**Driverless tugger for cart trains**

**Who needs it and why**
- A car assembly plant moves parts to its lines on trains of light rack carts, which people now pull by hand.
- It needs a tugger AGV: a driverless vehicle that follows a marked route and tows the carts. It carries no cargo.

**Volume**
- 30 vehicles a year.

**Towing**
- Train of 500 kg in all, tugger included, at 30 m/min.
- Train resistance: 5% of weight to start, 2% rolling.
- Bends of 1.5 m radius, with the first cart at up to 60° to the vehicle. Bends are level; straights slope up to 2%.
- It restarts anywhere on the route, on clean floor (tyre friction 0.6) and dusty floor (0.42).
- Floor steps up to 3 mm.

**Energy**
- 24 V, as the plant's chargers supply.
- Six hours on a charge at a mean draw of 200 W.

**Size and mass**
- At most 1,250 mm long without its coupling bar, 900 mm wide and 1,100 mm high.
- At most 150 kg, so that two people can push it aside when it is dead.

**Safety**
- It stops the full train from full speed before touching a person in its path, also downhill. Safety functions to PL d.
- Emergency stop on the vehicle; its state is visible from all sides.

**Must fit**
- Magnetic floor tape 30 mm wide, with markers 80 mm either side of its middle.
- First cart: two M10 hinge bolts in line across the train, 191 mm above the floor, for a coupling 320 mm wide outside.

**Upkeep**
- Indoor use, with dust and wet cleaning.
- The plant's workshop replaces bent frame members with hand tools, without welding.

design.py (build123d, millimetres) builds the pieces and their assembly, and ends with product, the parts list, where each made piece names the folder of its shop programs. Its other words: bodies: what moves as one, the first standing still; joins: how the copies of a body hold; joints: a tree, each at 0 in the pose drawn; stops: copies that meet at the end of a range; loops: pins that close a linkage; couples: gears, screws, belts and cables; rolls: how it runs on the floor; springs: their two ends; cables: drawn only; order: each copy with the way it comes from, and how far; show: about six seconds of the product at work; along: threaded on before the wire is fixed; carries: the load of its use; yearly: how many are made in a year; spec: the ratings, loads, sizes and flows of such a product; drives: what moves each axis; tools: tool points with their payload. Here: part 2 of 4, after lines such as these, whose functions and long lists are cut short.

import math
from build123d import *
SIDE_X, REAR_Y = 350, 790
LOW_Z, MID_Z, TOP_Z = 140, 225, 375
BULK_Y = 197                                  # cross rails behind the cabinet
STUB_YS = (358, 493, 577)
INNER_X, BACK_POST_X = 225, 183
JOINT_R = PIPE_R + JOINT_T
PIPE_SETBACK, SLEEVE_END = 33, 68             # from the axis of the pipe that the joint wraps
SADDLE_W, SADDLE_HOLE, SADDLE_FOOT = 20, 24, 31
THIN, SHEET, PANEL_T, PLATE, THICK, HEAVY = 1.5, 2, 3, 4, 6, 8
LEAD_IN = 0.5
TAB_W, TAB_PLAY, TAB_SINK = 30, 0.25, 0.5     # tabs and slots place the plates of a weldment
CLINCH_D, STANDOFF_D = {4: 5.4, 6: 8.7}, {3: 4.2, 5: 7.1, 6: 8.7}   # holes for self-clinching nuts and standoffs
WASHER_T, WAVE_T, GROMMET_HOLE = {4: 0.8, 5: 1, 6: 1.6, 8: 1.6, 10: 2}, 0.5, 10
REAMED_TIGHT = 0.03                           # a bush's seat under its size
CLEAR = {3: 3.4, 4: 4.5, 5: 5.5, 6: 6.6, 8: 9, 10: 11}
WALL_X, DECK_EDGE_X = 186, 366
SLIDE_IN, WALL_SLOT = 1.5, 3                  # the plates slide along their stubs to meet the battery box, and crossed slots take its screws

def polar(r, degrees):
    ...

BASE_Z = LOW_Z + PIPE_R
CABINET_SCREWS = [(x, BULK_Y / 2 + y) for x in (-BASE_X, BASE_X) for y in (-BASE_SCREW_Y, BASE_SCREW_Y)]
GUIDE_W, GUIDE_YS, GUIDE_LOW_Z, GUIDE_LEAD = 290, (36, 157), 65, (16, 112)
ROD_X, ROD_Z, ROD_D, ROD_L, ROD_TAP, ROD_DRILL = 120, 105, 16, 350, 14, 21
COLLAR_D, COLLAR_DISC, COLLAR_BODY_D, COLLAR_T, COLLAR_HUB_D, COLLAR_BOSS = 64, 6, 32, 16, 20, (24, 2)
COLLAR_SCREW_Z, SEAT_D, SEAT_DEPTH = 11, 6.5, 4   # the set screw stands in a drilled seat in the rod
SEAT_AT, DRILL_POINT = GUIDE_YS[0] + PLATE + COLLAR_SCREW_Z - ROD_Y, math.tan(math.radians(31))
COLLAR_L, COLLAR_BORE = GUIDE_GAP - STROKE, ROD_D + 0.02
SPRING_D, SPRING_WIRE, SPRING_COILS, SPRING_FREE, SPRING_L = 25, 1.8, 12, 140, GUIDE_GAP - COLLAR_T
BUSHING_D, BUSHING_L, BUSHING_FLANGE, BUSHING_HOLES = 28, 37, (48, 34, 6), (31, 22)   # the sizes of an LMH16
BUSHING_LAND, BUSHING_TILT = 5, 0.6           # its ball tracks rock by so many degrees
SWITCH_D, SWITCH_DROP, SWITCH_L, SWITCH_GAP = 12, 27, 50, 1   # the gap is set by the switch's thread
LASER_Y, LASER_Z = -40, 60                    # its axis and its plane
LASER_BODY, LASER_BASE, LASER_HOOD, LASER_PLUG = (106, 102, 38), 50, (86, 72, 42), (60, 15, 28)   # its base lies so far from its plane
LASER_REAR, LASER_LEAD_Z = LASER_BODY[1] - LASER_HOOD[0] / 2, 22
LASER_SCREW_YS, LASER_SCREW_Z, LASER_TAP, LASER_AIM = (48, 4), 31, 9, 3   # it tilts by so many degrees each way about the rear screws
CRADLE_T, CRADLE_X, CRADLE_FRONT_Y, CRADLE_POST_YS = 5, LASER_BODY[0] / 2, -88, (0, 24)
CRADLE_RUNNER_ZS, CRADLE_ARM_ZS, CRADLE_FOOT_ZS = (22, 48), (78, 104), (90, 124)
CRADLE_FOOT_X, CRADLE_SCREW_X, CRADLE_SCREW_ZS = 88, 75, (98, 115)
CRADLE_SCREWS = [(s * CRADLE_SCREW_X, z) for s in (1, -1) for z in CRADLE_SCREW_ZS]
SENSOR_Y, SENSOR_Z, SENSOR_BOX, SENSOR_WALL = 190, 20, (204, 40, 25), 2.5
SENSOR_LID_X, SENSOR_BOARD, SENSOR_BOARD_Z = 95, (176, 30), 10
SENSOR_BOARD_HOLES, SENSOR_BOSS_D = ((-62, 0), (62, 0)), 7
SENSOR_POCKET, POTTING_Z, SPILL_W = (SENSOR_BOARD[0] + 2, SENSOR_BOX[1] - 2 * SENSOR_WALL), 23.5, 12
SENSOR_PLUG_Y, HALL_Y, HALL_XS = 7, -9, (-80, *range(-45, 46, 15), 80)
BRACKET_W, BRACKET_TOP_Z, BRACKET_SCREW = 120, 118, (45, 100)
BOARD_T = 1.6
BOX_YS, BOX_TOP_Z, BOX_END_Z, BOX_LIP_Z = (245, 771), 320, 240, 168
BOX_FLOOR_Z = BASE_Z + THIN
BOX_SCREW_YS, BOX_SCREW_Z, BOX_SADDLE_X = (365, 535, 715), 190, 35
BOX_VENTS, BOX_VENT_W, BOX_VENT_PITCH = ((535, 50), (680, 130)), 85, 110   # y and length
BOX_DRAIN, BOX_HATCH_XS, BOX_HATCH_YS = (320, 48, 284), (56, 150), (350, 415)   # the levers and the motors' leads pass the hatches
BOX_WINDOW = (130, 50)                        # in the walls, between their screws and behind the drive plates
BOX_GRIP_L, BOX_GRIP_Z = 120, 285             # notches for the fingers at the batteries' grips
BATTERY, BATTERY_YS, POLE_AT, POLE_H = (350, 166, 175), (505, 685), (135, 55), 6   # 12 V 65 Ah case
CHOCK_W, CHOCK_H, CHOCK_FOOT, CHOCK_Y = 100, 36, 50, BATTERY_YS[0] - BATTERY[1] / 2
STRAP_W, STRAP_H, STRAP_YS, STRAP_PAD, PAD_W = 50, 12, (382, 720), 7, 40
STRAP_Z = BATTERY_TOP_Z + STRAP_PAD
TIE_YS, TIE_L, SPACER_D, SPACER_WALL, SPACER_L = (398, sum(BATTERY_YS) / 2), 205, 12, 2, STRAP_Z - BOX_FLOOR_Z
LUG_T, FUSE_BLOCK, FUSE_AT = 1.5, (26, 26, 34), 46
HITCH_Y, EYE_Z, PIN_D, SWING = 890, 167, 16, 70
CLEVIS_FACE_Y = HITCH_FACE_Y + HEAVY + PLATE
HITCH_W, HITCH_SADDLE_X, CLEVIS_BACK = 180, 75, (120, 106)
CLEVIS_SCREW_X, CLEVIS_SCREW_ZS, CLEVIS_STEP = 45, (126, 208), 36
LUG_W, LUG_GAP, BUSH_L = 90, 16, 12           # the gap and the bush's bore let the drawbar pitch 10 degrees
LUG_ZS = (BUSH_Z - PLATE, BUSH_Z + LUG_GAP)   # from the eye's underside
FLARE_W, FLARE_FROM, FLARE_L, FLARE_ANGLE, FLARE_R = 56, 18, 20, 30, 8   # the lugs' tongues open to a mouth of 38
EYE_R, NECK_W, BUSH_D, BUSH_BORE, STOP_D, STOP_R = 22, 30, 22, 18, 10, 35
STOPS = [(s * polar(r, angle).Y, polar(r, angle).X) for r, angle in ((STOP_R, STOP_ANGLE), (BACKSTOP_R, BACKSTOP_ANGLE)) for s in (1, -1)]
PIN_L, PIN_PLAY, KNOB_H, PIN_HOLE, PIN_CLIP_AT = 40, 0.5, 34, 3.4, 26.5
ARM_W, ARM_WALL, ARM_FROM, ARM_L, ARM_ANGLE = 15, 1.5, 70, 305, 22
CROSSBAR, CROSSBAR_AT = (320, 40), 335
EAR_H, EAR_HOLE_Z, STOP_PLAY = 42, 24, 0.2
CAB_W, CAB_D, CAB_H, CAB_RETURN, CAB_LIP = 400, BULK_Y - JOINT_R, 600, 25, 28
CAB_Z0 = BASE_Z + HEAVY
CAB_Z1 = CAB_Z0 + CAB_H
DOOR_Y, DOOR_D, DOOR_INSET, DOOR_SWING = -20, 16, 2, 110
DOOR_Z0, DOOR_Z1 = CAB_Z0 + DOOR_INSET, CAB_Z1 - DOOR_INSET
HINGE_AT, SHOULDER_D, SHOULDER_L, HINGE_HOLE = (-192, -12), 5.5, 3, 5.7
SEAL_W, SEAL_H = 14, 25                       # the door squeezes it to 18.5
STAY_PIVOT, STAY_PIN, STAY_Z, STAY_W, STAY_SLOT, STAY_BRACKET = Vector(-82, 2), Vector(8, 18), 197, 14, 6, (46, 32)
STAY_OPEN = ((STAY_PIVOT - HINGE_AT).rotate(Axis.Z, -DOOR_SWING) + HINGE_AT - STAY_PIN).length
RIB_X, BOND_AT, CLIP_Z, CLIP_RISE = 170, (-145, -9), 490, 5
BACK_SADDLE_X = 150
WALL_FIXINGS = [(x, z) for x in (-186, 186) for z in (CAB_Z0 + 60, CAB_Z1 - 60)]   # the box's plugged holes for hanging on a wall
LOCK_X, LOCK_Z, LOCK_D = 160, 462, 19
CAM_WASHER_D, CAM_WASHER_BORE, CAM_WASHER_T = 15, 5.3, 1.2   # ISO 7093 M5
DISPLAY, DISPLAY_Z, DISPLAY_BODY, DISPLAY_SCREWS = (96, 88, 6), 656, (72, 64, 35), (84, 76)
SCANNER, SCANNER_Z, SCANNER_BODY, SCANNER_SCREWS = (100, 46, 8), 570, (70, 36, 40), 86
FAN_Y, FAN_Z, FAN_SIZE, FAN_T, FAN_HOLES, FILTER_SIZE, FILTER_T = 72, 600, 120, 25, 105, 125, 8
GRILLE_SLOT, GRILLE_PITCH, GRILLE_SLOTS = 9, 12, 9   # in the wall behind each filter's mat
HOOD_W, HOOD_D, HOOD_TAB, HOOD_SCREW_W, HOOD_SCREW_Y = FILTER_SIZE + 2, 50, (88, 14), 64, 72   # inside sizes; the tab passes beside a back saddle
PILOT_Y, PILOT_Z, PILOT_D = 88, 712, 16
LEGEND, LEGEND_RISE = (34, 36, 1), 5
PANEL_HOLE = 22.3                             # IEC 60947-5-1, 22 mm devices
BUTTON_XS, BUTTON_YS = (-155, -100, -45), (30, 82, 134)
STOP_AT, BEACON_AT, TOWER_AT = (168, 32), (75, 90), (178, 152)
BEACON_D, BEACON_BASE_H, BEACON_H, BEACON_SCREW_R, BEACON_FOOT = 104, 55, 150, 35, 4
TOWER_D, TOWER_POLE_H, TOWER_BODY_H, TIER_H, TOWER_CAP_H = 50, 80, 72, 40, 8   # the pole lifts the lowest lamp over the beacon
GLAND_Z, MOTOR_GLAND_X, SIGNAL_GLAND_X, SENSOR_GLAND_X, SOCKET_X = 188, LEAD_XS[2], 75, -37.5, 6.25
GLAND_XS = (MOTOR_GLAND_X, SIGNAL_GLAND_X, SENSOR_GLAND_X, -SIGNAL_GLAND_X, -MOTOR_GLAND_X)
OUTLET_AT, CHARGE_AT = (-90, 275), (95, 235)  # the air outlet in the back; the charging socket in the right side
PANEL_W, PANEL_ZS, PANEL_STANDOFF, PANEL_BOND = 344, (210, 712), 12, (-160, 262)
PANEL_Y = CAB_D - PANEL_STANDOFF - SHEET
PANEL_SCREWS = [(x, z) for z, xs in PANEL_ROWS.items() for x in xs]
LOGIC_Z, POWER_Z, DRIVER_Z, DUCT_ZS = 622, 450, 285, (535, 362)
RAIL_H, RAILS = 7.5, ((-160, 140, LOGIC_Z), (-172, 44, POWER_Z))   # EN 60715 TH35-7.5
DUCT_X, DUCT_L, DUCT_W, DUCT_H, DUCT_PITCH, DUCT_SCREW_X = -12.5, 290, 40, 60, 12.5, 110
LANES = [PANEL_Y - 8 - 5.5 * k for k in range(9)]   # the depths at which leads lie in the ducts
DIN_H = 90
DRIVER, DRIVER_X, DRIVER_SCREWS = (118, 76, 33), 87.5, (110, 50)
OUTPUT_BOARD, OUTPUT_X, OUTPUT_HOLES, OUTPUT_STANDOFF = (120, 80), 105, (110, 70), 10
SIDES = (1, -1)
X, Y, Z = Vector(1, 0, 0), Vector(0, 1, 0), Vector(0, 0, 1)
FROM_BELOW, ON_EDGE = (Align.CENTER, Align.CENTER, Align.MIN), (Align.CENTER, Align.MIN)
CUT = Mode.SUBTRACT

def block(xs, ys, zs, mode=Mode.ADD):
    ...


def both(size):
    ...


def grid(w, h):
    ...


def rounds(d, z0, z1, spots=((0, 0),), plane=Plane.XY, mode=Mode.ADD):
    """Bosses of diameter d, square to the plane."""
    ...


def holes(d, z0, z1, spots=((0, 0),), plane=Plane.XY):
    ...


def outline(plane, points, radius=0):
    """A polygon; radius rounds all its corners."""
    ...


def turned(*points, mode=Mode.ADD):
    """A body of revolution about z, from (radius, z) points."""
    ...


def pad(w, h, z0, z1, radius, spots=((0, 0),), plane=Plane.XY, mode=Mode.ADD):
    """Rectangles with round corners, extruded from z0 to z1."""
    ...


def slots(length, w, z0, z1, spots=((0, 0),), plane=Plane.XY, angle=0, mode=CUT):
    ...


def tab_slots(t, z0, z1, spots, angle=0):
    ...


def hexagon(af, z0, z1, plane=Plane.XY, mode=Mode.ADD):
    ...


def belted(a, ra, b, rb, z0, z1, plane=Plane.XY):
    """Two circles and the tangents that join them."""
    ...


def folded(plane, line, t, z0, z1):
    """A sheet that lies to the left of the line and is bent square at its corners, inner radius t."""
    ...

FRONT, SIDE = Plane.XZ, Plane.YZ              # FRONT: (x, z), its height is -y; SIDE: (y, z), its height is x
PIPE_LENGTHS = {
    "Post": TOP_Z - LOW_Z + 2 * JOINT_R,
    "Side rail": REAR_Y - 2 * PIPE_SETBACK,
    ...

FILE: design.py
def make_bumper_rod():
    r, core, seat = ROD_D / 2, 3.4, SEAT_D / 2
    with BuildPart() as rod:
        turned((4, 0), (r - 0.5, 0), (r, 0.5), (r, ROD_L - 0.5), (r - 0.5, ROD_L), (0, ROD_L), (0, ROD_DRILL), (core, ROD_DRILL - core * DRILL_POINT),
            (core, ROD_TAP), (4, ROD_TAP))
        drilled = [(r - SEAT_DEPTH, 0), (r - SEAT_DEPTH + seat * DRILL_POINT, seat), (r, seat), (r, 0)]
        revolve(outline(Plane.XY.offset(SEAT_AT), drilled), Axis((0, 0, SEAT_AT), X), mode=CUT)
    return rod.part


def collar_outline():
    """Its boss stops on the front wall, its disc faces the switch, its body seats the spring, and its hub guides that and stops on the rear wall."""
    disc, body, hub, boss, step = COLLAR_D / 2, COLLAR_BODY_D / 2, COLLAR_HUB_D / 2, COLLAR_BOSS[0] / 2, COLLAR_BOSS[1]
    return [(boss, 0), (boss, step), (disc - 0.5, step), (disc, step + 0.5), (disc, COLLAR_DISC - 0.5), (disc - 0.5, COLLAR_DISC), (body, COLLAR_DISC),
        (body, COLLAR_T - 0.5), (body - 0.5, COLLAR_T), (hub, COLLAR_T), (hub, COLLAR_L - 0.5), (hub - 0.5, COLLAR_L)]


def make_rod_collar():
    r = COLLAR_BORE / 2
    with BuildPart() as collar:
        turned((r, 0.5), (r + 0.5, 0), *collar_outline(), (r, COLLAR_L))
        holes(6, 0, COLLAR_D, [(0, COLLAR_SCREW_Z)], SIDE)
    return collar.part


def make_bumper_spring():
    with BuildPart() as spring:
        rounds(SPRING_D, 0, SPRING_L)
        holes(SPRING_D - 2 * SPRING_WIRE, 0, SPRING_L)
    return spring.part


def make_linear_bushing():
    across, flats, t = BUSHING_FLANGE
    r, lead = (ROD_D + 0.03) / 2, (BUSHING_L - BUSHING_LAND) / 2
    mouth = r + BUSHING_L / 2 * math.tan(math.radians(BUSHING_TILT))
    with BuildPart() as bushing:
        rounds(across, 0, t)
        block(both(across), both(flats), (0, t), Mode.INTERSECT)
        rounds(BUSHING_D, 0, BUSHING_L)
        turned((0, 0), (mouth, 0), (r, lead), (r, BUSHING_L - lead), (mouth, BUSHING_L), (0, BUSHING_L), mode=CUT)
        holes(CLEAR[4], 0, t, grid(*BUSHING_HOLES))
    return bushing.part


def make_bumper_switch():
    """Its sensing face is at z = 0."""
    with BuildPart() as switch:
        rounds(SWITCH_D, 0, SWITCH_L - 6)
        rounds(SWITCH_D - 2, SWITCH_L - 6, SWITCH_L)
    return switch.part


def make_low_sensor_plate():
    """A cradle on the front wall. Its arms hold the scanner, with slots to aim it; below the scan its runners and front bar fence the hood,
    and bear the wheels' whole push of 545 N."""
    wall, bar, (post, back) = GUIDE_YS[0], CRADLE_FRONT_Y + CRADLE_T, CRADLE_POST_YS
    (low, fence), (under, over), (heel, top) = CRADLE_RUNNER_ZS, CRADLE_ARM_ZS, CRADLE_FOOT_ZS
    pivot, aim = ((LASER_Y + y, LASER_Z + LASER_SCREW_Z) for y in LASER_SCREW_YS)
    tip, swing = aim[0] - 11, 2 * (pivot[0] - aim[0]) * math.tan(math.radians(LASER_AIM))
    with BuildPart() as cradle:
        half = [(CRADLE_FOOT_X, wall), (CRADLE_X, wall), (CRADLE_X, bar)]
        folded(Plane.XY, half + [(-x, y) for x, y in half[::-1]], CRADLE_T, low, top)
        with BuildSketch(SIDE) as side:
            Polygon((CRADLE_FRONT_Y, low), (back, low), (back, heel), (wall, heel), (wall, top), (post + 10, top), (post - 10, over), (tip, over), (tip, under),
                (post, under), (post, fence), (CRADLE_FRONT_Y, fence), align=None)
            fillet(side.vertices().filter_by_position(Axis.X, tip - 1, back + 1), 3)
        extrude(amount=CRADLE_FOOT_X, both=True, mode=Mode.INTERSECT)
        holes(CLEAR[5], -CRADLE_FOOT_X, CRADLE_FOOT_X, [pivot], SIDE)
        slots(CLEAR[5] + round(swing), CLEAR[5], -CRADLE_FOOT_X, CRADLE_FOOT_X, [aim], SIDE, 90)
        slots(CLEAR[6] + 2, CLEAR[6], -wall, CRADLE_T - wall, CRADLE_SCREWS, FRONT)
    return cradle.part


def make_safety_scanner():
    """About its axis, with its scan plane at z = 0; its system plug is at the rear."""
    w, d, h = LASER_BODY
    with BuildPart() as scanner:
        block(both(w), (LASER_REAR - d, LASER_REAR), (LASER_BASE - h, LASER_BASE))
        fillet(scanner.edges().filter_by(Axis.Z).group_by(Axis.Y)[0], 30)
        fillet(scanner.edges().filter_by(Axis.Z).group_by(Axis.Y)[-1], 4)
        pad(LASER_PLUG[0], LASER_PLUG[2], -LASER_REAR - LASER_PLUG[1], -LASER_REAR, 3, [(0, LASER_BASE - h / 2)], FRONT)
        for s in SIDES:
            holes(5, s * w / 2, s * (w / 2 - LASER_TAP), [(y, LASER_SCREW_Z) for y in LASER_SCREW_YS], SIDE)
    return scanner.part


def make_scanner_hood():
    """The mirror inside isn't drawn"""
    (wide, narrow, h), root = LASER_HOOD, LASER_BASE - LASER_BODY[2]
    with BuildPart() as hood:
        turned((0, root), (wide / 2, root), (narrow / 2, root - h), (0, root - h))
        fillet(hood.edges().group_by(Axis.Z)[0], 3)
    return hood.part


def make_sensor_bracket():
    """Its foot is the sensor's lid; the slots set the height over the tape."""
    face, foot = GUIDE_YS[1] + PLATE, SENSOR_Z + SENSOR_BOX[2]
    lid = (foot, foot + PANEL_T)
    with BuildPart() as bracket:
        folded(SIDE, [(face, BRACKET_TOP_Z), (face, foot), (SENSOR_Y, foot)], PANEL_T, *both(BRACKET_W))
        pad(*SENSOR_BOX[:2], *lid, 5, [(0, SENSOR_Y)])
        slots(CLEAR[4] + 10, CLEAR[4], -face - PANEL_T, -face, [(s * BRACKET_SCREW[0], BRACKET_SCREW[1]) for s in SIDES], FRONT, 90)
        block(both(50), (face, face + PANEL_T), (GUIDE_LEAD[1] - 13, BRACKET_TOP_Z), CUT)
        holes(CLEAR[3], *lid, [(s * SENSOR_LID_X, SENSOR_Y) for s in SIDES])
        holes(GROMMET_HOLE, *lid, [(0, SENSOR_Y + SENSOR_PLUG_Y)])
    return bracket.part


def make_sensor_housing():
    """A potting shell; a notch in its rim lets water run off the potting."""
    w, d, h = SENSOR_BOX
    with BuildPart() as housing:
        pad(w, d, 0, h, 5)
        pad(*SENSOR_POCKET, SENSOR_WALL, h, 2, mode=CUT)
        block(both(SPILL_W), (0, d), (POTTING_Z, h), CUT)
        rounds(SENSOR_BOSS_D, 0, SENSOR_BOARD_Z, SENSOR_BOARD_HOLES)
        holes(2.3, 1.2, SENSOR_BOARD_Z, SENSOR_BOARD_HOLES)
        holes(2.3, h - 10, h, [(s * SENSOR_LID_X, 0) for s in SIDES])
    return housing.part


def make_sensor_potting():
    """Poured round the programmed and tested board and its lead, 3 over the tallest part. The parts' hollows aren't drawn"""
    top = SENSOR_BOARD_Z + BOARD_T
    with BuildPart() as potting:
        pad(*SENSOR_POCKET, SENSOR_WALL, POTTING_Z, 2)
        holes(SENSOR_BOSS_D, 0, SENSOR_BOARD_Z, SENSOR_BOARD_HOLES)
        pad(*SENSOR_BOARD, SENSOR_BOARD_Z, top, 2, mode=CUT)
        holes(5.5, top, top + 2.4, SENSOR_BOARD_HOLES)
        holes(5, top, POTTING_Z, [(0, SENSOR_PLUG_Y)])
    return potting.part


def make_guide_board():
    with BuildPart() as board:
        pad(*SENSOR_BOARD, 0, BOARD_T, 2)
        holes(3.2, 0, BOARD_T, SENSOR_BOARD_HOLES)
    return board.part


def make_grommet(t, bore, blind=False):
    """For a sheet from z = 0 to t."""
    r, hole = bore / 2, GROMMET_HOLE / 2
    with BuildPart() as grommet:
        turned((r, -1.5), (hole + 1, -1.5), (hole + 1, 0), (hole, 0), (hole, t), (hole + 2, t), (hole + 2, t + 1.5), (r, t + 1.5))
        if blind:
            rounds(bore, t + 0.7, t + 1.5)
    return grommet.part


# ---------------------------------------------------------------- batteries
BOX_FEET = [(s * BOX_SADDLE_X, STUB_YS[0] + u * SADDLE_HOLE) for s in SIDES for u in (-1, 1)]


def make_battery_box():
    (y0, y1), x, inset, floor = BOX_YS, WALL_X, 2 * THIN, (BASE_Z, BOX_FLOOR_Z)
    (hatch_w, hatch_x), (hatch_l, hatch_y) = ((b - a, (a + b) / 2) for a, b in (BOX_HATCH_XS, BOX_HATCH_YS))
    with BuildPart() as box:
        folded(FRONT, [(-x, BOX_TOP_Z), (-x, BASE_Z), (x, BASE_Z), (x, BOX_TOP_Z)], THIN, inset - y1, -y0 - inset)
        folded(SIDE, [(y0, BOX_LIP_Z), (y0, BASE_Z), (y1, BASE_Z), (y1, BOX_END_Z)], THIN, inset - x, x - inset)
        pad(BOX_GRIP_L, 2 * (BOX_TOP_Z - BOX_GRIP_Z), -x, x, 15, [(y, BOX_TOP_Z) for y in BATTERY_YS], SIDE, CUT)
        slots(CLEAR[6] + WALL_SLOT, CLEAR[6], -x, x, [(y, BOX_SCREW_Z) for y in BOX_SCREW_YS], SIDE)
        pad(*BOX_WINDOW, -x, x, 15, [((a + b) / 2, BOX_SCREW_Z) for a, b in zip(BOX_SCREW_YS, BOX_SCREW_YS[1:])], SIDE, CUT)
        holes(CLEAR[6], *floor, BOX_FEET)
        holes(CLINCH_D[6], *floor, [(0, y) for y in TIE_YS])
        pad(hatch_w, hatch_l, *floor, 8, [(s * hatch_x, hatch_y) for s in SIDES], mode=CUT)
        pad(*BOX_DRAIN[:2], *floor, 15, [(0, BOX_DRAIN[2])], mode=CUT)
        for y, length in BOX_VENTS:
            pad(BOX_VENT_W, length, *floor, 15, [(k * BOX_VENT_PITCH, y) for k in (-1, 0, 1)], mode=CUT)
    return box.part


def make_battery_stop():
    """An angle under two of the floor's screws; it takes the batteries' push in braking. The front spacer stands in its large hole."""
    foot = (BOX_FLOOR_Z, BOX_FLOOR_Z + SHEET)
    with BuildPart() as stop:
        folded(SIDE, [(CHOCK_Y - CHOCK_FOOT, BOX_FLOOR_Z), (CHOCK_Y, BOX_FLOOR_Z), (CHOCK_Y, BOX_FLOOR_Z + CHOCK_H)], SHEET, *both(CHOCK_W))
        holes(CLEAR[6], *foot, BOX_FEET[1::2])
        holes(SPACER_D + 2, *foot, [(0, TIE_YS[0])])
    return stop.part


def make_battery():
    w, d, h = BATTERY
    poles = [(s * POLE_AT[0], POLE_AT[1]) for s in SIDES]
    with BuildPart() as battery:
        pad(w - 3, d - 3, 0, h - 22, 6)
        pad(w, d, h - 22, h, 7)
        pad(220, 36, h - 1.5, h, 4, [(0, -35)], mode=CUT)
        slots(90, 12, w / 2 - 8, w / 2, [(0, h - 11)], SIDE)
        slots(90, 12, -w / 2, 8 - w / 2, [(0, h - 11)], SIDE)
        rounds(20, h, h + POLE_H, poles)
        holes(8, h + POLE_H - 16, h + POLE_H, poles)
    return battery.part


def make_battery_strap():
    """A channel that presses a foam pad on the middle of each battery; the rear spacer keeps them apart."""
    x, top = STRAP_W / 2, STRAP_Z + STRAP_H
    with BuildPart() as strap:
        folded(FRONT, [(-x, top), (-x, STRAP_Z), (x, STRAP_Z), (x, top)], THIN, -STRAP_YS[1], -STRAP_YS[0])
        holes(CLEAR[6], STRAP_Z, STRAP_Z + THIN, [(0, y) for y in TIE_YS])
    return strap.part


def make_strap_spacer():
    with BuildPart() as spacer:
        rounds(SPACER_D, 0, SPACER_L)
        holes(SPACER_D - 2 * SPACER_WALL, 0, SPACER_L)
    return spacer.part


def make_strap_pad():
    """10 thick when free, and squeezed by 30%; it is drawn fitted, 1 into the battery that it presses"""
    with BuildPart() as cushion:
        pad(PAD_W, 60, -1, STRAP_PAD, 2)
    return cushion.part


def make_terminal_fuse():
    """A copper bar on the pole carries the fuse on an insulated stud, under a cap; the lead leaves along +x."""
    with BuildPart() as fuse:
        rounds(16, 0, LUG_T)
        block((0, FUSE_AT), both(12), (0, LUG_T))
        pad(*FUSE_BLOCK[:2], -4, FUSE_BLOCK[2] - 4, 4, [(FUSE_AT, 0)])
        holes(8.4, 0, LUG_T)
    return fuse.part


def make_cable_lug(d):
    """For a screw of diameter d; its barrel points along +x."""
    t = LUG_T * d / 8
    with BuildPart() as lug:
        rounds(2 * d, 0, t)
        block((0, 2.25 * d), both(d - 1), (0, t))
        rounds(d, 1.75 * d, 3.25 * d, [(0, d / 2)], SIDE)
        holes(1.05 * d, 0, t)
    return lug.part


def make_pole_boot():
    """It covers bolt and lug, and grips the pole below z = 0."""
    with BuildPart() as boot:
        belted((0, 0), 12, (22, 0), 9, -POLE_H, 11)
        fillet(boot.edges().group_by(Axis.Z)[-1], 2)
        holes(19.6, -POLE_H, 9)
        block((0, 32), both(12.5), (-POLE_H, 9), CUT)
    return boot.part


# ---------------------------------------------------------------- hitch and drawbar
def make_hitch_plate():
    """y is the height above the floor. The second row of threads lifts the clevis."""
    middle = [(0, (LOW_Z + MID_Z) / 2)]
    with BuildPart() as plate:
        pad(HITCH_W, MID_Z - LOW_Z + 2 * SADDLE_FOOT + 6, 0, HEAVY, 8, middle)
        holes(6, 0, HEAVY, [(s * HITCH_SADDLE_X, z + u * SADDLE_HOLE) for s in SIDES for z in (LOW_Z, MID_Z) for u in SIDES])
        pad(56, 96, 0, HEAVY, 10, middle, mode=CUT)
        holes(8, 0, HEAVY, [(s * CLEVIS_SCREW_X, z + step) for s in SIDES for z in CLEVIS_SCREW_ZS for step in (0, CLEVIS_STEP)])
    return plate.part


def make_clevis_back():
    with BuildPart() as back:
        pad(*CLEVIS_BACK, 0, PLATE, 8, [(0, sum(CLEVIS_SCREW_ZS) / 2)])
        holes(CLEAR[8], 0, PLATE, [(s * CLEVIS_SCREW_X, z) for s in SIDES for z in CLEVIS_SCREW_ZS])
        tab_slots(PLATE, 0, PLATE, [(0, EYE_Z + z + PLATE / 2) for z in LUG_ZS])
    return back.part


def make_clevis_lug():
    """The face toward the eye is z = 0; the tongue is bent away from it, to lead the eye in. The lower lug is turned over."""
    root, side, tongue = CLEVIS_FACE_Y - HITCH_Y, LUG_W / 2, FLARE_W / 2
    centre = Vector(0, FLARE_FROM, PLATE + FLARE_R)
    slope = Plane(Pos(centre) * Rot(X=FLARE_ANGLE) * Pos(Z=-centre.Z))
    with BuildPart() as lug:
        with BuildSketch():
            half = [(side, root), (side, -4), (tongue, FLARE_FROM - 5), (tongue, FLARE_FROM)]
            Polygon(*half, *[(-x, y) for x, y in half[::-1]], align=None)
            with Locations((0, root)):
                Rectangle(TAB_W, PLATE - TAB_SINK, align=(Align.CENTER, Align.MAX))
        extrude(amount=PLATE)
        revolve(lug.faces().sort_by(Axis.Y)[-1], Axis(centre, X), FLARE_ANGLE)
        with BuildSketch(slope) as tip:
            Rectangle(FLARE_W, FLARE_L, align=ON_EDGE)
            fillet(tip.vertices().group_by(Axis.Y)[-1], 8)
        extrude(amount=PLATE)
        holes(PIN_D, 0, PLATE)
        holes(STOP_D + STOP_PLAY, 0, PLATE, STOPS)
    return lug.part


STOP_L = LUG_GAP + 2 * (PLATE - TAB_SINK)


def make_stop_pin():
    """Plug-welded in both lugs, which it ties together."""
    with BuildPart() as pin:
        rounds(STOP_D, 0, STOP_L)
    return pin.part


def pin_outline():
    """From the tip: lead-in, shank, head, and a waisted knob to lift it by."""
    r = (PIN_D - PIN_PLAY) / 2
    return [(r - 2, -PIN_L), (r, 4 - PIN_L), (r, 0), (12, 0), (12.5, 0.5), (12.5, 4), (7, 16), (7, 21), (11, 30), (11, KNOB_H - 1), (10, KNOB_H)]


def make_hitch_pin():
    with BuildPart() as pin:
        turned((0, -PIN_L), *pin_outline(), (0, KNOB_H))
        holes(PIN_HOLE, *both(PIN_D), [(0, -PIN_CLIP_AT)], SIDE)
    return pin.part


def make_spring_clip():
    """Its straight leg lies along x, through the pin; the bent one is drawn 0.2 into the pin that it presses."""
    hug = (PIN_D - PIN_PLAY) / 2 + 1.3
    with BuildPart() as clip:
        with BuildLine() as wire:
            Line((-17, 0), (34, 0))
            ThreePointArc((34, 0), (34 + hug, hug), (34, 2 * hug))
            FilletPolyline((34, 2 * hug), (26, 2 * hug), (13, 5), (5, hug), (-5, hug), (-12, 5), (-17, 9), radius=4)
        with BuildSketch(Plane.YZ.offset(-17)):
            Circle(1.5)
        sweep(path=wire.wire())
    return clip.part


def make_drawbar_eye():
    neck, end, seat = NECK_W / 2, ARM_FROM + 45, (BUSH_D - REAMED_TIGHT) / 2
    with BuildPart() as eye:
        with BuildSketch() as sketch:
            Polygon((-neck, 0), (neck, 0), (neck, 42), (44, 58), (66, end), (-66, end), (-44, 58), (-neck, 42), align=None)
            fillet(sketch.vertices().filter_by_position(Axis.Y, 30, 200), 6)
            Circle(EYE_R)
        extrude(amount=HEAVY)
        turned((0, 0), (seat, 0), (seat, HEAVY - LEAD_IN), (seat + LEAD_IN, HEAVY), (0, HEAVY), mode=CUT)
    return eye.part


def make_eye_bush():
    with BuildPart() as bush:
        rounds(BUSH_D, 0, BUSH_L)
        holes(BUSH_BORE, 0, BUSH_L)
        chamfer(bush.edges().filter_by(GeomType.CIRCLE), LEAD_IN)
    return bush.part


def make_drawbar_arm():
    with BuildPart() as arm:
        pad(ARM_W, ARM_W, -ARM_L, 0, 2 * ARM_WALL, plane=FRONT)
        pad(ARM_W - 2 * ARM_WALL, ARM_W - 2 * ARM_WALL, -ARM_L, 0, ARM_WALL, plane=FRONT, mode=CUT)
    return arm.part


def make_drawbar_crossbar():
    """Its ears hinge on two M10 bolts of the first cart, so that the cart and the vehicle pitch freely."""
    x = CROSSBAR[0] / 2
    with BuildPart() as bar:
        folded(FRONT, [(-x, EAR_H), (-x, 0), (x, 0), (x, EAR_H)], PLATE, *both(CROSSBAR[1]))
        fillet(bar.edges().filter_by(Axis.X).group_by(Axis.Z)[-1], 12)
        holes(CLEAR[10], -x, x, [(0, EAR_HOLE_Z)], SIDE)
    return bar.part


# ---------------------------------------------------------------- cabinet
CAB_X = CAB_W / 2
BUTTONS = [(x, y) for x in BUTTON_XS for y in BUTTON_YS]
BEACON_SCREWS = [tuple(polar(BEACON_SCREW_R, a))[:2] for a in (90, 210, 330)]
OUTLET_SCREWS = [(OUTLET_AT[0] + u, OUTLET_AT[1] + v) for u, v in grid(FAN_HOLES, FAN_HOLES)]
BACK_SCREWS = [(s * BACK_SADDLE_X, TOP_Z + u * SADDLE_HOLE) for s in SIDES for u in SIDES]
HOOD_SCREWS = [(u, HOOD_SCREW_Y) for u in both(HOOD_SCREW_W)]   # from the filter's middle


def grille(z0, z1, spot, plane):
    """Upright slots that fill a filter's circle; their bars hold the mat."""
    r = FAN_SIZE / 2 - 3
    for k in range(GRILLE_SLOTS):
        u = (k - GRILLE_SLOTS // 2) * GRILLE_PITCH
        length = round(2 * math.sqrt((r - GRILLE_SLOT / 2) ** 2 - u ** 2)) + GRILLE_SLOT
        slots(length, GRILLE_SLOT, z0, z1, [(spot[0] + u, spot[1])], plane, 90)


def make_cabinet_shell():
    """The fan draws air in through one filter; it leaves behind the mounting plate through another."""
    opening = CAB_X - CAB_RETURN
    back = (-CAB_D, THIN - CAB_D)
    with BuildPart() as shell:
        folded(Plane.XY, [(opening, 0), (CAB_X, 0), (CAB_X, CAB_D), (-CAB_X, CAB_D), (-CAB_X, 0), (-opening, 0)], THIN, CAB_Z0 + THIN, CAB_Z1 - THIN)
        grille(CAB_X - THIN, CAB_X, (FAN_Y, FAN_Z), SIDE)
        holes(CLEAR[4], CAB_X - THIN, CAB_X, [(FAN_Y + u, FAN_Z + v) for u, v in grid(FAN_HOLES, FAN_HOLES)], SIDE)
        holes(PILOT_D + 0.2, CAB_X - THIN, CAB_X, [(PILOT_Y, PILOT_Z)], SIDE)
        holes(20.3, *back, [(x, GLAND_Z) for x in GLAND_XS], FRONT)
        holes(PANEL_HOLE, *back, [(SOCKET_X, GLAND_Z)], FRONT)
        holes(GROMMET_HOLE, *back, WALL_FIXINGS, FRONT)
        holes(CLINCH_D[6], *back, PANEL_SCREWS + BACK_SCREWS, FRONT)
        holes(PANEL_HOLE, -CAB_X, THIN - CAB_X, [CHARGE_AT], SIDE)
        grille(*back, OUTLET_AT, FRONT)
        holes(CLINCH_D[4], *back, OUTLET_SCREWS, FRONT)
        holes(CLINCH_D[4], *back, [(OUTLET_AT[0] + u, OUTLET_AT[1] + v) for u, v in HOOD_SCREWS], FRONT)
        holes(CLINCH_D[4], CAB_X - THIN, CAB_X, [(FAN_Y + u, FAN_Z + v) for u, v in HOOD_SCREWS], SIDE)
    return shell.part

def cabinet_end():
    """Floor or top: a plate on z = 0 with a lip folded up along its front. The weld fills the lip's gaps and reliefs."""
    lip = CAB_X - CAB_RETURN - 0.5
    with BuildPart() as end:
        pad(CAB_W, CAB_D, 0, THIN, 2 * THIN, [(0, CAB_D / 2)])
        block((-lip - 2, lip + 2), (0, 3 * THIN), (0, THIN), CUT)
        folded(SIDE, [(0, CAB_LIP), (0, 0), (10, 0)], THIN, -lip, lip)
    return end.part


def make_cabinet_floor():
    with BuildPart() as floor:
        add(cabinet_end())
        holes(CLINCH_D[6], 0, THIN, CABINET_SCREWS)
    return floor.part


def make_cabinet_top():
    with BuildPart() as top:
        add(cabinet_end())
        mirror(about=Plane.XY, mode=Mode.REPLACE)
        holes(PANEL_HOLE, -THIN, 0, [*BUTTONS, STOP_AT, TOWER_AT])
        holes(CLEAR[4], -THIN, 0, [(BEACON_AT[0] + u, BEACON_AT[1] + v) for u, v in BEACON_SCREWS])
        holes(GROMMET_HOLE, -THIN, 0, [BEACON_AT])
    return top.part


def make_door():
    edge, inset, face = DOOR_Y + DOOR_D, 2 * THIN, (-DOOR_Y - THIN, -DOOR_Y)
    with BuildPart() as door:
        folded(Plane.XY, [(-CAB_X, edge), (-CAB_X, DOOR_Y), (CAB_X, DOOR_Y), (CAB_X, edge)], THIN, DOOR_Z0 + inset, DOOR_Z1 - inset)
        folded(SIDE, [(edge, DOOR_Z1), (DOOR_Y, DOOR_Z1), (DOOR_Y, DOOR_Z0), (edge, DOOR_Z0)], THIN, inset - CAB_X, CAB_X - inset)
        for (w, h, _), z in ((DISPLAY_BODY, DISPLAY_Z), (SCANNER_BODY, SCANNER_Z)):
            pad(w + 1, h + 1, *face, 2, [(0, z)], FRONT, CUT)
        holes(CLEAR[3], *face, [(u, DISPLAY_Z + v) for u, v in grid(*DISPLAY_SCREWS)] + [(u, SCANNER_Z) for u in both(SCANNER_SCREWS)], FRONT)
        holes(LOCK_D + 0.2, *face, [(LOCK_X, LOCK_Z)], FRONT)
        holes(HINGE_HOLE, DOOR_Z0, DOOR_Z1, [HINGE_AT])
    return door.part


def make_hinge_lug():
    """A goose neck about the door's axis. It clears the door's edge by 15 degrees when the stay is at its end."""
    front, back, neck, end, root = -5.5, 0.7, 16, 60, -HINGE_AT[1]
    with BuildPart() as lug:
        with BuildSketch() as sketch:
            Polygon((0, front), (end - 25, front), (end, root - 4), (end, root), (neck + 3, root), (neck, back), (0, back), align=None)
            fillet(sketch.vertices().sort_by_distance((neck, back))[0], 3)
            Circle(-front)
        extrude(amount=THICK)
        holes(4, 0, THICK)
    return lug.part


def make_shoulder_screw():
    """DIN 923 M4; its shoulder seats at z = 0."""
    with BuildPart() as screw:
        rounds(4, -5, 0)
        rounds(SHOULDER_D, 0, SHOULDER_L)
        rounds(8.5, SHOULDER_L, SHOULDER_L + 2.4)
        block(both(10), both(1.2), (SHOULDER_L + 1.2, SHOULDER_L + 3), CUT)
    return screw.part


def make_door_rib():
    """On edge inside the door; it carries the stay's pivot and the bonding lead."""
    face, edge, x, y = DOOR_Y + THIN, -1.5, STAY_PIVOT.X, STAY_PIVOT.Y + 8.5
    with BuildPart() as rib:
        with BuildSketch():
            Polygon((-RIB_X, face), (RIB_X, face), (RIB_X, face + 8), (x + 37, edge), (x + 12, y), (x - 12, y), (x - 37, edge), (-RIB_X, edge), align=None)
        extrude(amount=PLATE)
        holes(4, 0, PLATE, [(x, STAY_PIVOT.Y), BOND_AT])
    return rib.part


def make_door_stay():
    """From its pivot along +x; the far end of the slot stops the door."""
    near, far = (STAY_PIN - STAY_PIVOT).length - 3 - STAY_SLOT / 2, STAY_OPEN + SHOULDER_D / 2
    with BuildPart() as stay:
        belted((0, 0), STAY_W / 2, (far, 0), STAY_W / 2, 0, SHEET)
        slots(far - near, STAY_SLOT, 0, SHEET, [((near + far) / 2, 0)])
        holes(STAY_SLOT, 0, SHEET)
    return stay.part


def make_stay_bracket():
    """About the stay's pin, on the cabinet's floor and against its lip."""
    x, h, front = STAY_BRACKET[0] / 2, STAY_Z - CAB_Z0 - THIN, 2 * THIN - STAY_PIN.Y
    with BuildPart() as bracket:
        folded(FRONT, [(x, -h), (x, 0), (-x, 0), (-x, -h)], PLATE, -front - STAY_BRACKET[1], -front)
        holes(4, -PLATE, 0)
    return bracket.part


def clip_rise(d):
    return CLIP_RISE + (d - 4.5) / 2


def make_cable_clip(d=4.5):
    """Its cable runs along y."""
    axis = [(0, clip_rise(d))]
    with BuildPart() as clip:
        pad(d + 5.5, 20, 0, 1.5, 2)
        rounds(d + 3.5, -4, 4, axis, FRONT)
        holes(d, -4, 4, axis, FRONT)
    return clip.part


def make_door_seal():
    """Drawn free, from the door's inner face at z = 0. It is hollow, and closes with 60 N a metre; here it is solid"""
    w, h = CAB_W - 22, CAB_H - 26
    with BuildPart() as seal:
        pad(w, h, 0, SEAL_H, SEAL_W + 2)
        pad(w - 2 * SEAL_W, h - 2 * SEAL_W, 0, SEAL_H, 2, mode=CUT)
    return seal.part


LOCK_CAM_AT = DOOR_Y - THIN                   # along the lock's axis, from the door's face


def make_lock_body():
    """A diamond escutcheon; a quadrant inside limits the turn."""
    with BuildPart() as body:
        extrude(outline(Plane.XY, [(-36, 0), (0, -16), (36, 0), (0, 16)], 3), 4, dir=Z)
        rounds(LOCK_D, LOCK_CAM_AT + 2, 0)
        holes(12.06, LOCK_CAM_AT, 4)
        extrude(outline(Plane.XY.offset(-10), [(-1, -1), (8, -1), (8, 3), (3, 8), (-1, 8)]), 4, dir=Z, mode=CUT)
    return body.part


def make_lock_handle():
    with BuildPart() as handle:
        rounds(12, LOCK_CAM_AT, 4.05)
        rounds(20, 4.05, 10)
        slots(40, 7, 10, 24, mode=Mode.ADD)
        block((0, 7.8), (-1, 1), (-9.95, -6.05))
        block(both(8), both(8), (LOCK_CAM_AT - PLATE + 0.2, LOCK_CAM_AT))
        holes(5, LOCK_CAM_AT - PLATE, LOCK_CAM_AT + 8)
    return handle.part


def make_lock_cam():
    """Its leading edge is bent back to a ramp, which draws the door 7 onto its seal."""
    ramp = [(9, PLATE), (0, PLATE), (-13, PLATE - 7), (-13, -7), (0, 0), (9, 0)]
    with BuildPart() as cam:
        rounds(18, 0, PLATE)
        block((0, 12), both(18), (0, PLATE))
        extrude(outline(SIDE.offset(12), ramp), 21, dir=X)
        block(both(8.2), both(8.2), (0, PLATE), CUT)
    return cam.part


def make_cam_washer():
    """It spans the cam's square hole under the screw's head."""
    with BuildPart() as washer:
        rounds(CAM_WASHER_D, 0, CAM_WASHER_T)
        holes(CAM_WASHER_BORE, 0, CAM_WASHER_T)
    return washer.part


def make_door_unit(bezel, body, screws, window):
    """A bezel on the door's face with a window in it, and a body that passes through the door."""
    with BuildPart() as unit:
        pad(*bezel[:2], 0, bezel[2], 3)
        pad(*body[:2], -body[2], 0, 2)
        pad(*window, bezel[2] - 1, bezel[2], 1, mode=CUT)
        holes(3, 0, 5, screws)
    return unit.part


def make_window(window):
    with BuildPart() as glass:
        pad(*window, -1, -0.2, 1)
    return glass.part


DISPLAY_WINDOW, SCANNER_WINDOW = (74, 62), (78, 34)


def make_fan_filter():
    corners = grid(FAN_HOLES, FAN_HOLES)
    with BuildPart() as guard:
        pad(FILTER_SIZE, FILTER_SIZE, 0, FILTER_T, 5)
        chamfer(guard.edges().group_by(Axis.Z)[-1], 1.5)
        holes(FAN_SIZE - 6, 0, FILTER_T - 2)
        with BuildSketch():
            for r in (55, 47, 39, 31, 23):
                Circle(r)
                Circle(r - 5, mode=CUT)
            with PolarLocations(0, 4, 0, 180):
                Rectangle(FILTER_SIZE, 3, mode=CUT)
        extrude(amount=FILTER_T, mode=CUT)
        holes(CLEAR[4], 0, FILTER_T, corners)
        holes(8.5, FILTER_T - 3, FILTER_T, corners)
    return guard.part


def make_filter_mat():
    with BuildPart() as mat:
        rounds(FAN_SIZE - 6, 0, FILTER_T - 2)
    return mat.part


def make_filter_hood():
    """Over a filter, from the wall at z = 0; y is up. It hangs from a tab and is open below. The weld fills its gaps and reliefs."""
    x, (tab, rise) = HOOD_W / 2, HOOD_TAB
    with BuildPart() as hood:
        folded(FRONT, [(-x, 0), (-x, HOOD_D), (x, HOOD_D), (x, 0)], SHEET, SHEET - x, x)
        folded(SIDE, [(-x, HOOD_D), (x, HOOD_D), (x, 0)], SHEET, SHEET - x, x - SHEET)
        block(both(tab + 4), (x, x + SHEET), (0, 3 * SHEET), CUT)
        folded(SIDE, [(x, 10), (x, 0), (x + rise, 0)], SHEET, *both(tab))
        holes(CLEAR[4], 0, SHEET, HOOD_SCREWS)
    return hood.part


def make_fan_frame():
    with BuildPart() as frame:
        pad(FAN_SIZE, FAN_SIZE, -FAN_T, 0, 6)
        holes(FAN_SIZE - 4, -FAN_T, 0)
        block(both(FAN_SIZE - 2), both(5), (-FAN_T, 2.5 - FAN_T))
        block(both(5), both(FAN_SIZE - 2), (-FAN_T, 2.5 - FAN_T))
        rounds(40, -FAN_T, 2.5 - FAN_T)
        rounds(8, -FAN_T, -8)
        rounds(12, -8, -6)
        holes(4.4, -FAN_T, 0, grid(FAN_HOLES, FAN_HOLES))
    return frame.part


def make_fan_impeller():
    with BuildPart() as impeller:
        rounds(40, 2.55 - FAN_T, -2)
        with PolarLocations(36, 7):
            with Locations(Pos(Z=-12) * Rot(X=35)):
                Box(38, 26, 1.2)
        holes(8.06, -FAN_T, -8)
        holes(12.1, -8.05, -5.95)
    return impeller.part


def panel_stem(d=22, depth=48):
    """The threaded stem and the contact block behind a panel."""
    rounds(d, -14, 0)
    rounds(d - 2, -depth, -14)


def make_push_button():
    with BuildPart() as button:
        turned((0, 0), (14.5, 0), (14.5, 9), (13, 11), (11.5, 11), (11.5, 13), (10.5, 14), (0, 14))
        panel_stem()
    return button.part


def make_selector():
    with BuildPart() as selector:
        turned((0, 0), (14.5, 0), (14.5, 9), (13, 11), (11, 11), (11, 16), (0, 16))
        slots(26, 7, 16, 28, angle=90, mode=Mode.ADD)
        panel_stem()
    return selector.part


def make_joystick():
    with BuildPart() as stick:
        turned((0, 0), (14.5, 0), (14.5, 9), (8, 20), (6, 32), (4, 34), (4, 72), (0, 72))
        with Locations((0, 0, 74)):
            Sphere(7)
        panel_stem()
    return stick.part


def make_stop_button():
    with BuildPart() as button:
        turned((0, 0), (14.5, 0), (14.5, 9), (10, 11), (10, 20), (20, 22), (20, 28), (15, 32), (0, 33))
        panel_stem()
    return button.part


def make_pilot_lamp():
    with BuildPart() as lamp:
        turned((0, 0), (9.5, 0), (9.5, 3), (8, 4), (7, 8), (4, 10), (0, 10.5))
        panel_stem(PILOT_D, 32)
    return lamp.part


def make_legend_plate():
    """Behind the pilot lamp; y is up."""
    with BuildPart() as plate:
        pad(*LEGEND[:2], 0, LEGEND[2], 2, [(0, LEGEND_RISE)])
        holes(PILOT_D + 0.2, 0, LEGEND[2])
    return plate.part


def make_ring_nut(d):
    with BuildPart() as nut:
        hexagon(d + 5, 0, 5)
        holes(d, 0, 5)
    return nut.part


def make_beacon_base():
    r = BEACON_D / 2
    with BuildPart() as base:
        turned((0, 0), (r - BEACON_FOOT, 0), (r - BEACON_FOOT, BEACON_FOOT), (r, BEACON_FOOT), (r, BEACON_BASE_H), (r - 3, BEACON_BASE_H), (r - 3, 12), (9, 12),
            (9, 80), (0, 80))
        with Locations((0, 0, 95)):
            Sphere(17)
        holes(4, 0, 10, BEACON_SCREWS)
        holes(16, 0, 3)
    return base.part


def make_beacon_dome():
    r, h = BEACON_D / 2 - 1, BEACON_H - BEACON_BASE_H
    with BuildPart() as dome:
        rounds(2 * r, 0, h)
        fillet(dome.edges().group_by(Axis.Z)[-1], 38)
        offset(amount=-2, openings=dome.faces().sort_by(Axis.Z)[0])
    return dome.part


def make_tower_body():
    r, top = TOWER_D / 2, TOWER_POLE_H + TOWER_BODY_H
    with BuildPart() as body:
        turned((0, 0), (15, 0), (15, 5), (9, 7), (9, TOWER_POLE_H), (r - 5, TOWER_POLE_H + 4), (r, TOWER_POLE_H + 12), (r, top), (8, top),
            (8, top + 3 * TIER_H), (0, top + 3 * TIER_H))
        panel_stem(depth=20)
    return body.part


def make_tower_lens():
    r = TOWER_D / 2
    with BuildPart() as lens:
        turned((r - 2.5, 0), (r - 0.8, 0), (r, 1), (r, TIER_H - 1), (r - 0.8, TIER_H), (r - 2.5, TIER_H))
    return lens.part


def make_tower_cap():
    r = TOWER_D / 2
    with BuildPart() as cap:
        turned((0, 0), (r - 0.8, 0), (r, 1), (r, TOWER_CAP_H), (0, TOWER_CAP_H))
        fillet(cap.edges().group_by(Axis.Z)[-1], 3)
    return cap.part


def make_gland(*bores):
    """Drawn tightened: its insert closes on each cable, given as (diameter, x, y)."""
    with BuildPart() as gland:
        hexagon(24, 0, 4)
        turned((0, -9), (10, -9), (10, 6), (12, 6), (12, 17), (9, 22), (0, 22))
        holes(13, -9, 12)
        for d, x, y in bores:
            holes(d, 12, 22, [(x, y)])
    return gland.part


def make_battery_socket():
    with BuildPart() as socket:
        rounds(30, 0, 8)
        panel_stem(depth=20)
        holes(16, -4, 8)
    return socket.part


def make_charge_socket():
    """Drawn with its sprung cap shut; y is up. The cap's hinge is a plain block, and the contacts aren't drawn"""
    with BuildPart() as socket:
        rounds(30, 0, 8)
        rounds(34, 8, 13)
        block(both(14), (12, 21), (0, 13))
        block(both(10), (-22, -15), (10, 13))
        panel_stem(depth=20)
    return socket.part


def make_battery_plug():
    """Angled: its two leads leave along +y."""
    with BuildPart() as plug:
        rounds(16, -4, 8)
        pad(30, 50, 8, 32, 6, [(0, 10)])
    return plug.part


# ---------------------------------------------------------------- mounting plate
RAIL_SCREWS = [(x, z) for x0, x1, z in RAILS for x in (x0 + 20, x1 - 20)]
DUCT_SCREWS = [(DUCT_X + s * DUCT_SCREW_X, z) for z in DUCT_ZS for s in SIDES]
DRIVER_SPOTS = [(s * DRIVER_X + u, DRIVER_Z + v) for s in SIDES for u, v in grid(*DRIVER_SCREWS)]
OUTPUT_SPOTS = [(OUTPUT_X + u, POWER_Z + v) for u, v in grid(*OUTPUT_HOLES)]
PANEL_NUTS = [*RAIL_SCREWS, *DUCT_SCREWS, *DRIVER_SPOTS, PANEL_BOND]


def make_mounting_plate():
    """y is the height above the floor; the front face is at z = 0. Aluminium spreads the drivers' heat."""
    with BuildPart() as plate:
        pad(PANEL_W, PANEL_ZS[1] - PANEL_ZS[0], -SHEET, 0, 4, [(0, sum(PANEL_ZS) / 2)])
        holes(CLEAR[6], -SHEET, 0, PANEL_SCREWS)
        holes(CLINCH_D[4], -SHEET, 0, PANEL_NUTS)
        holes(STANDOFF_D[3], -SHEET, 0, OUTPUT_SPOTS)
    return plate.part


def make_din_rail(length):
    half = [(0, 0), (13.5, 0), (13.5, RAIL_H - 1), (17.5, RAIL_H - 1), (17.5, RAIL_H), (12.5, RAIL_H), (12.5, 1), (0, 1)]
    with BuildPart() as rail:
        extrude(outline(SIDE.offset(-length / 2), half[1:-1] + [(-u, v) for u, v in half[-2:0:-1]]), length, dir=X)
        holes(CLEAR[4], 0, 1, [(s * (length / 2 - 20), 0) for s in SIDES])
    return rail.part


def make_din_unit(w, depth, ways, tiers=()):
    """A device for a TH35 rail, whose front is z = 0, with a row of terminals above and below; tiers are the lanes of further rows of sockets."""
    h = DIN_H / 2
    half = [(17.5, 0), (17.5, -1), (17, -1), (17, -2), (19, -5), (h, -5), (h, depth - 14), (h - 18, depth - 14), (h - 18, depth)]
    with BuildPart() as unit:
        extrude(outline(SIDE.offset(-w / 2), half + [(-u, v) for u, v in half[::-1]]), w, dir=X)
        columns = [(k - (ways - 1) / 2) * DUCT_PITCH for k in range(ways)]
        holes(6, depth - 18, depth - 14, [(u, s * (h - 9)) for u in columns for s in SIDES])
        for s in SIDES if tiers else ():
            pad(10, 4.6, s * (h - 1), s * h, 0.5, [(u, PANEL_Y - RAIL_H - LANES[k]) for u in columns for k in tiers], FRONT, CUT)
        pad(w - 6, 30, depth - 1, depth, 1, mode=CUT)
    return unit.part


def make_duct():
    w = DUCT_W / 2
    half = [(w, 0), (w, DUCT_H - 4), (w - 0.6, DUCT_H - 4), (w - 0.6, DUCT_H - 2), (w, DUCT_H - 2), (w, DUCT_H), (w - 1.5, DUCT_H), (w - 1.5, 1.5)]
    with BuildPart() as duct:
        extrude(outline(SIDE.offset(-DUCT_L / 2), half + [(-u, v) for u, v in half[::-1]]), DUCT_L, dir=X)
        with Locations((0, 0, 5)):
            with GridLocations(DUCT_PITCH, 1, int(DUCT_L / DUCT_PITCH), 1):
                Box(8, DUCT_W, DUCT_H, align=FROM_BELOW, mode=CUT)
        holes(CLEAR[4], 0, 1.5, [(s * DUCT_SCREW_X, 0) for s in SIDES])
    return duct.part


def make_duct_cover():
    w = DUCT_W / 2
    half = [(w, 0), (w, -2), (w - 0.5, -2), (w - 0.5, -3), (w + 0.3, -4), (w + 1.2, -4), (w + 1.2, 1.2)]
    with BuildPart() as cover:
        extrude(outline(SIDE.offset(-DUCT_L / 2), half + [(-u, v) for u, v in half[::-1]]), DUCT_L, dir=X)
    return cover.part


def make_motor_driver():
    w, h, d = DRIVER
    with BuildPart() as driver:
        pad(w, h, 0, 3, 2)
        pad(w - 20, h, 3, d, 2)
        with Locations((0, 0, d)):
            with GridLocations(8, 1, 10, 1):
                Box(4, h - 24, 6, mode=CUT)
        holes(CLEAR[4], 0, 3, grid(*DRIVER_SCREWS))
    return driver.part


def make_output_board():
    with BuildPart() as board:
        pad(*OUTPUT_BOARD, 0, BOARD_T, 2)
        holes(3.2, 0, BOARD_T, grid(*OUTPUT_HOLES))
    return board.part


# ---------------------------------------------------------------- fasteners
def shank(d, length):
    tip = min(0.12 * d, 0.6)
    turned((0, -length), (d / 2 - tip, -length), (d / 2, tip - length), (d / 2, 0), (0, 0))


def make_cap_screw(d, length):
    """ISO 4762"""
    head, key = {3: (5.5, 2.5), 4: (7, 3), 5: (8.5, 4), 6: (10, 5), 8: (13, 6)}[d]
    with BuildPart() as screw:
        shank(d, length)
        turned((0, 0), (head / 2, 0), (head / 2, 0.9 * d), (0.45 * head, d), (0, d))
        hexagon(key, 0.45 * d, d, mode=CUT)
    return screw.part


def make_button_screw(d, length):
    """ISO 7380"""
    head, key = {3: (5.7, 2), 4: (7.6, 2.5), 5: (9.5, 3), 6: (10.5, 4), 8: (14, 5)}[d]
    h = 0.55 * d
    with BuildPart() as screw:
        shank(d, length)
        turned((0, 0), (head / 2, 0), (head / 2, 0.15 * h), (0.45 * head, 0.4 * h), (0.26 * head, h), (0, h))
        hexagon(key, 0.4 * h, h, mode=CUT)
    return screw.part


def make_hex_bolt(d, length):
    """ISO 4017"""
    af, h = {5: (8, 3.5), 6: (10, 4), 8: (13, 5.3), 10: (16, 6.4)}[d]
    with BuildPart() as bolt:
        shank(d, length)
        hexagon(af, 0, h)
    return bolt.part


def make_lock_nut(d):
    """ISO 10511"""
    af, h, over_ring = {4: (7, 3.2, 5), 6: (10, 5.2, 7), 8: (13, 6.8, 9.2), 10: (16, 8.4, 11.4)}[d]
    with BuildPart() as nut:
        hexagon(af, 0, h)
        turned((0, h), (0.47 * af, h), (0.4 * af, over_ring), (0, over_ring))
        holes(d, 0, over_ring)
    return nut.part


def make_switch_nut():
    with BuildPart() as nut:
        hexagon(17, 0, 4)
        holes(SWITCH_D, 0, 4)
    return nut.part


def make_washer(d, wave=False):
    """ISO 7089, or DIN 137 pressed flat"""
    bore, outside = {4: (4.3, 9), 5: (5.3, 10), 6: (6.4, 12), 8: (8.4, 16), 10: (10.5, 20)}[d]
    with BuildPart() as washer:
        rounds(outside, 0, WAVE_T if wave else WASHER_T[d])
        holes(bore, 0, WASHER_T[d])
    return washer.part


def make_set_screw(d, length):
    """ISO 4026"""
    with BuildPart() as screw:
        shank(d, length)
        hexagon(d / 2, -0.39 * length, 0, mode=CUT)
    return screw.part


def make_tapping_screw(length):
    with BuildPart() as screw:
        turned((0, -length), (0.3, -length), (1.45, 2.3 - length), (1.45, 0), (2.75, 0), (2.75, 1.4), (1.8, 2.4), (0, 2.4))
    return screw.part


def make_tie_rod():
    with BuildPart() as rod:
        shank(6, TIE_L)
    return rod.part


def make_wing_nut():
    with BuildPart() as nut:
        turned((0, 0), (6, 0), (4.8, 7.8), (0, 7.8))
        for s in SIDES:
            extrude(outline(FRONT.offset(-1.2), [(s * 4, 2.8), (s * 5.5, 2.8), (s * 15, 12), (s * 15, 13.8), (s * 10, 15.6), (s * 4, 7.8)]), 2.4, dir=-Y)
        holes(6, 0, 8)
    return nut.part


def make_clinch_nut(d):
    body, h = {4: (7.9, 2), 6: (11, 4)}[d]
    with BuildPart() as nut:
        rounds(CLINCH_D[d], -0.9, 0)
        rounds(body, 0, h)
        holes(d, -0.9, h)
    return nut.part


def make_standoff(d, length, floor=0):
    """A blind one has a floor, flush with the sheet's outer face."""
    with BuildPart() as standoff:
        rounds(STANDOFF_D[d], 0, length)
        holes(d, floor, length)
    return standoff.part


# ---------------------------------------------------------------- where the copies stand
def at(point, z_dir=Z, x_dir=None):
    z_dir = Vector(z_dir)
    return Location(Plane(origin=point, x_dir=x_dir or (Y if abs(z_dir.X) > 0.5 else X), z_dir=z_dir))


def way(place, local=Z):
    """Where an axis of a placed piece points."""
    return [round(v, 4) + 0 for v in (place * Pos(local)).position - place.position]


def each_side(x, y, z, outward=1):
    """Left and right, z across the vehicle, x to the rear."""
    return [at((s * x, y, z), X * s * outward) for s in SIDES]


def upright(x, y, z, outward=1):
    """Left and right, z across the vehicle, y up."""
    return [at((s * x, y, z), X * s * outward, Y * s * outward) for s in SIDES]


def on(places, *moves):
    return [p * m for p in places for m in moves]


FLIP, HOME = Rot(X=180), [Location()]
INWARD, OUTWARD = Rot(Y=-90), Rot(Y=90)       # turn z to -x, to +x
START = PIPE_SETBACK
PIPES = {
    "Post": [at((s * SIDE_X, y, LOW_Z - JOINT_R), Z, X * s) for s in SIDES for y in (0, REAR_Y)],
    "Side rail": [at((s * SIDE_X, START, z), Y) for z in (LOW_Z, TOP_Z) for s in SIDES],
    "Cross rail": [at((START - SIDE_X, y, z), X) for z, ys in ((LOW_Z, (0, BULK_Y, *STUB_YS, REAR_Y)), (MID_Z, (REAR_Y,)),
        (TOP_Z, (BULK_Y, REAR_Y))) for y in ys],
    "Inner rail": [at((s * INNER_X, BULK_Y + START, TOP_Z), Y) for s in SIDES],
    "Short rail": [at((s * INNER_X, START, z), Y) for z in (LOW_Z, TOP_Z) for s in SIDES],
    "Middle rail": [at((s * SIDE_X, STUB_YS[2] + START, MID_Z), Y) for s in SIDES],
    "Back post": [at((s * BACK_POST_X, BULK_Y, LOW_Z + START)) for s in SIDES],
    "Stub post": [at((s * SIDE_X, y, LOW_Z + START)) for s in SIDES for y in STUB_YS],
    "Stub rail": [at((s * (SIDE_X - START), y, z), X * -s) for s in SIDES for y, z in (*((y, MID_Z) for y in STUB_YS), (0, TOP_Z))],
}


def pipe_at(point):
    """The copy whose axis runs through the point."""
    for kind, places in PIPES.items():
        for k, place in enumerate(places, 1):
            p = (place.inverse() * Pos(point)).position
            if math.hypot(p.X, p.Y) < 0.1 and 0 <= p.Z <= PIPE_LENGTHS[kind]:
                return f"{kind}-{k}"


def post_corners(z):
    return [("Corner", (s * SIDE_X, y, z), X * -s, along) for s in SIDES for y, along in ((0, Y), (REAR_Y, -Y))]


# The joints in the six stages in which the cage grows: kind, centre, first sleeve, and second sleeve or bolt head
STAGES = [
    post_corners(LOW_Z),
    [("Tee", (s * SIDE_X, BULK_Y, LOW_Z), X * -s, Z) for s in SIDES] + [("Corner", (s * SIDE_X, y, LOW_Z), X * -s, Z) for s in SIDES for y in STUB_YS],
    [j for s in SIDES for j in (
        ("Tee", (s * INNER_X, 0, LOW_Z), Y, Z), ("Tee", (s * INNER_X, BULK_Y, LOW_Z), -Y, Z), ("Tee", (s * BACK_POST_X, BULK_Y, LOW_Z), Z, Y),
        ("Tee", (s * SIDE_X, STUB_YS[0], MID_Z), X * -s, -Y), ("Tee", (s * SIDE_X, STUB_YS[1], MID_Z), X * -s, -Y),
        ("Corner", (s * SIDE_X, STUB_YS[2], MID_Z), X * -s, Y), ("Corner", (s * SIDE_X, REAR_Y, MID_Z), X * -s, -Y))],
    post_corners(TOP_Z),
    [("Tee", (s * SIDE_X, BULK_Y, TOP_Z), X * -s, Z) for s in SIDES],
    [j for s in SIDES for j in (
        ("Tee", (s * BACK_POST_X, BULK_Y, TOP_Z), -Z, Y), ("Tee", (s * INNER_X, 0, TOP_Z), Y, Z), ("Tee", (s * INNER_X, REAR_Y, TOP_Z), -Y, Z),
        ("Cross", (s * INNER_X, BULK_Y, TOP_Z), Y, Z))],
]
AT = {**PIPES}


def new_copy(name, place):
    AT.setdefault(name, []).append(place)
    return f"{name}-{len(AT[name])}"


def place_of(copy):
    kind, _, k = copy.rpartition("-")
    return AT[kind][int(k) - 1]


def steps(moves, travel):
    """One step for each direction and side of the vehicle among (copy, direction) pairs."""
    ways = {}
    for copy, direction in moves:
        ways.setdefault((tuple(round(v, 4) + 0 for v in direction), place_of(copy).position.X > 0), []).append(copy)
    return [{"put": copies, "from": list(direction), "travel": travel} for (direction, _), copies in ways.items()]
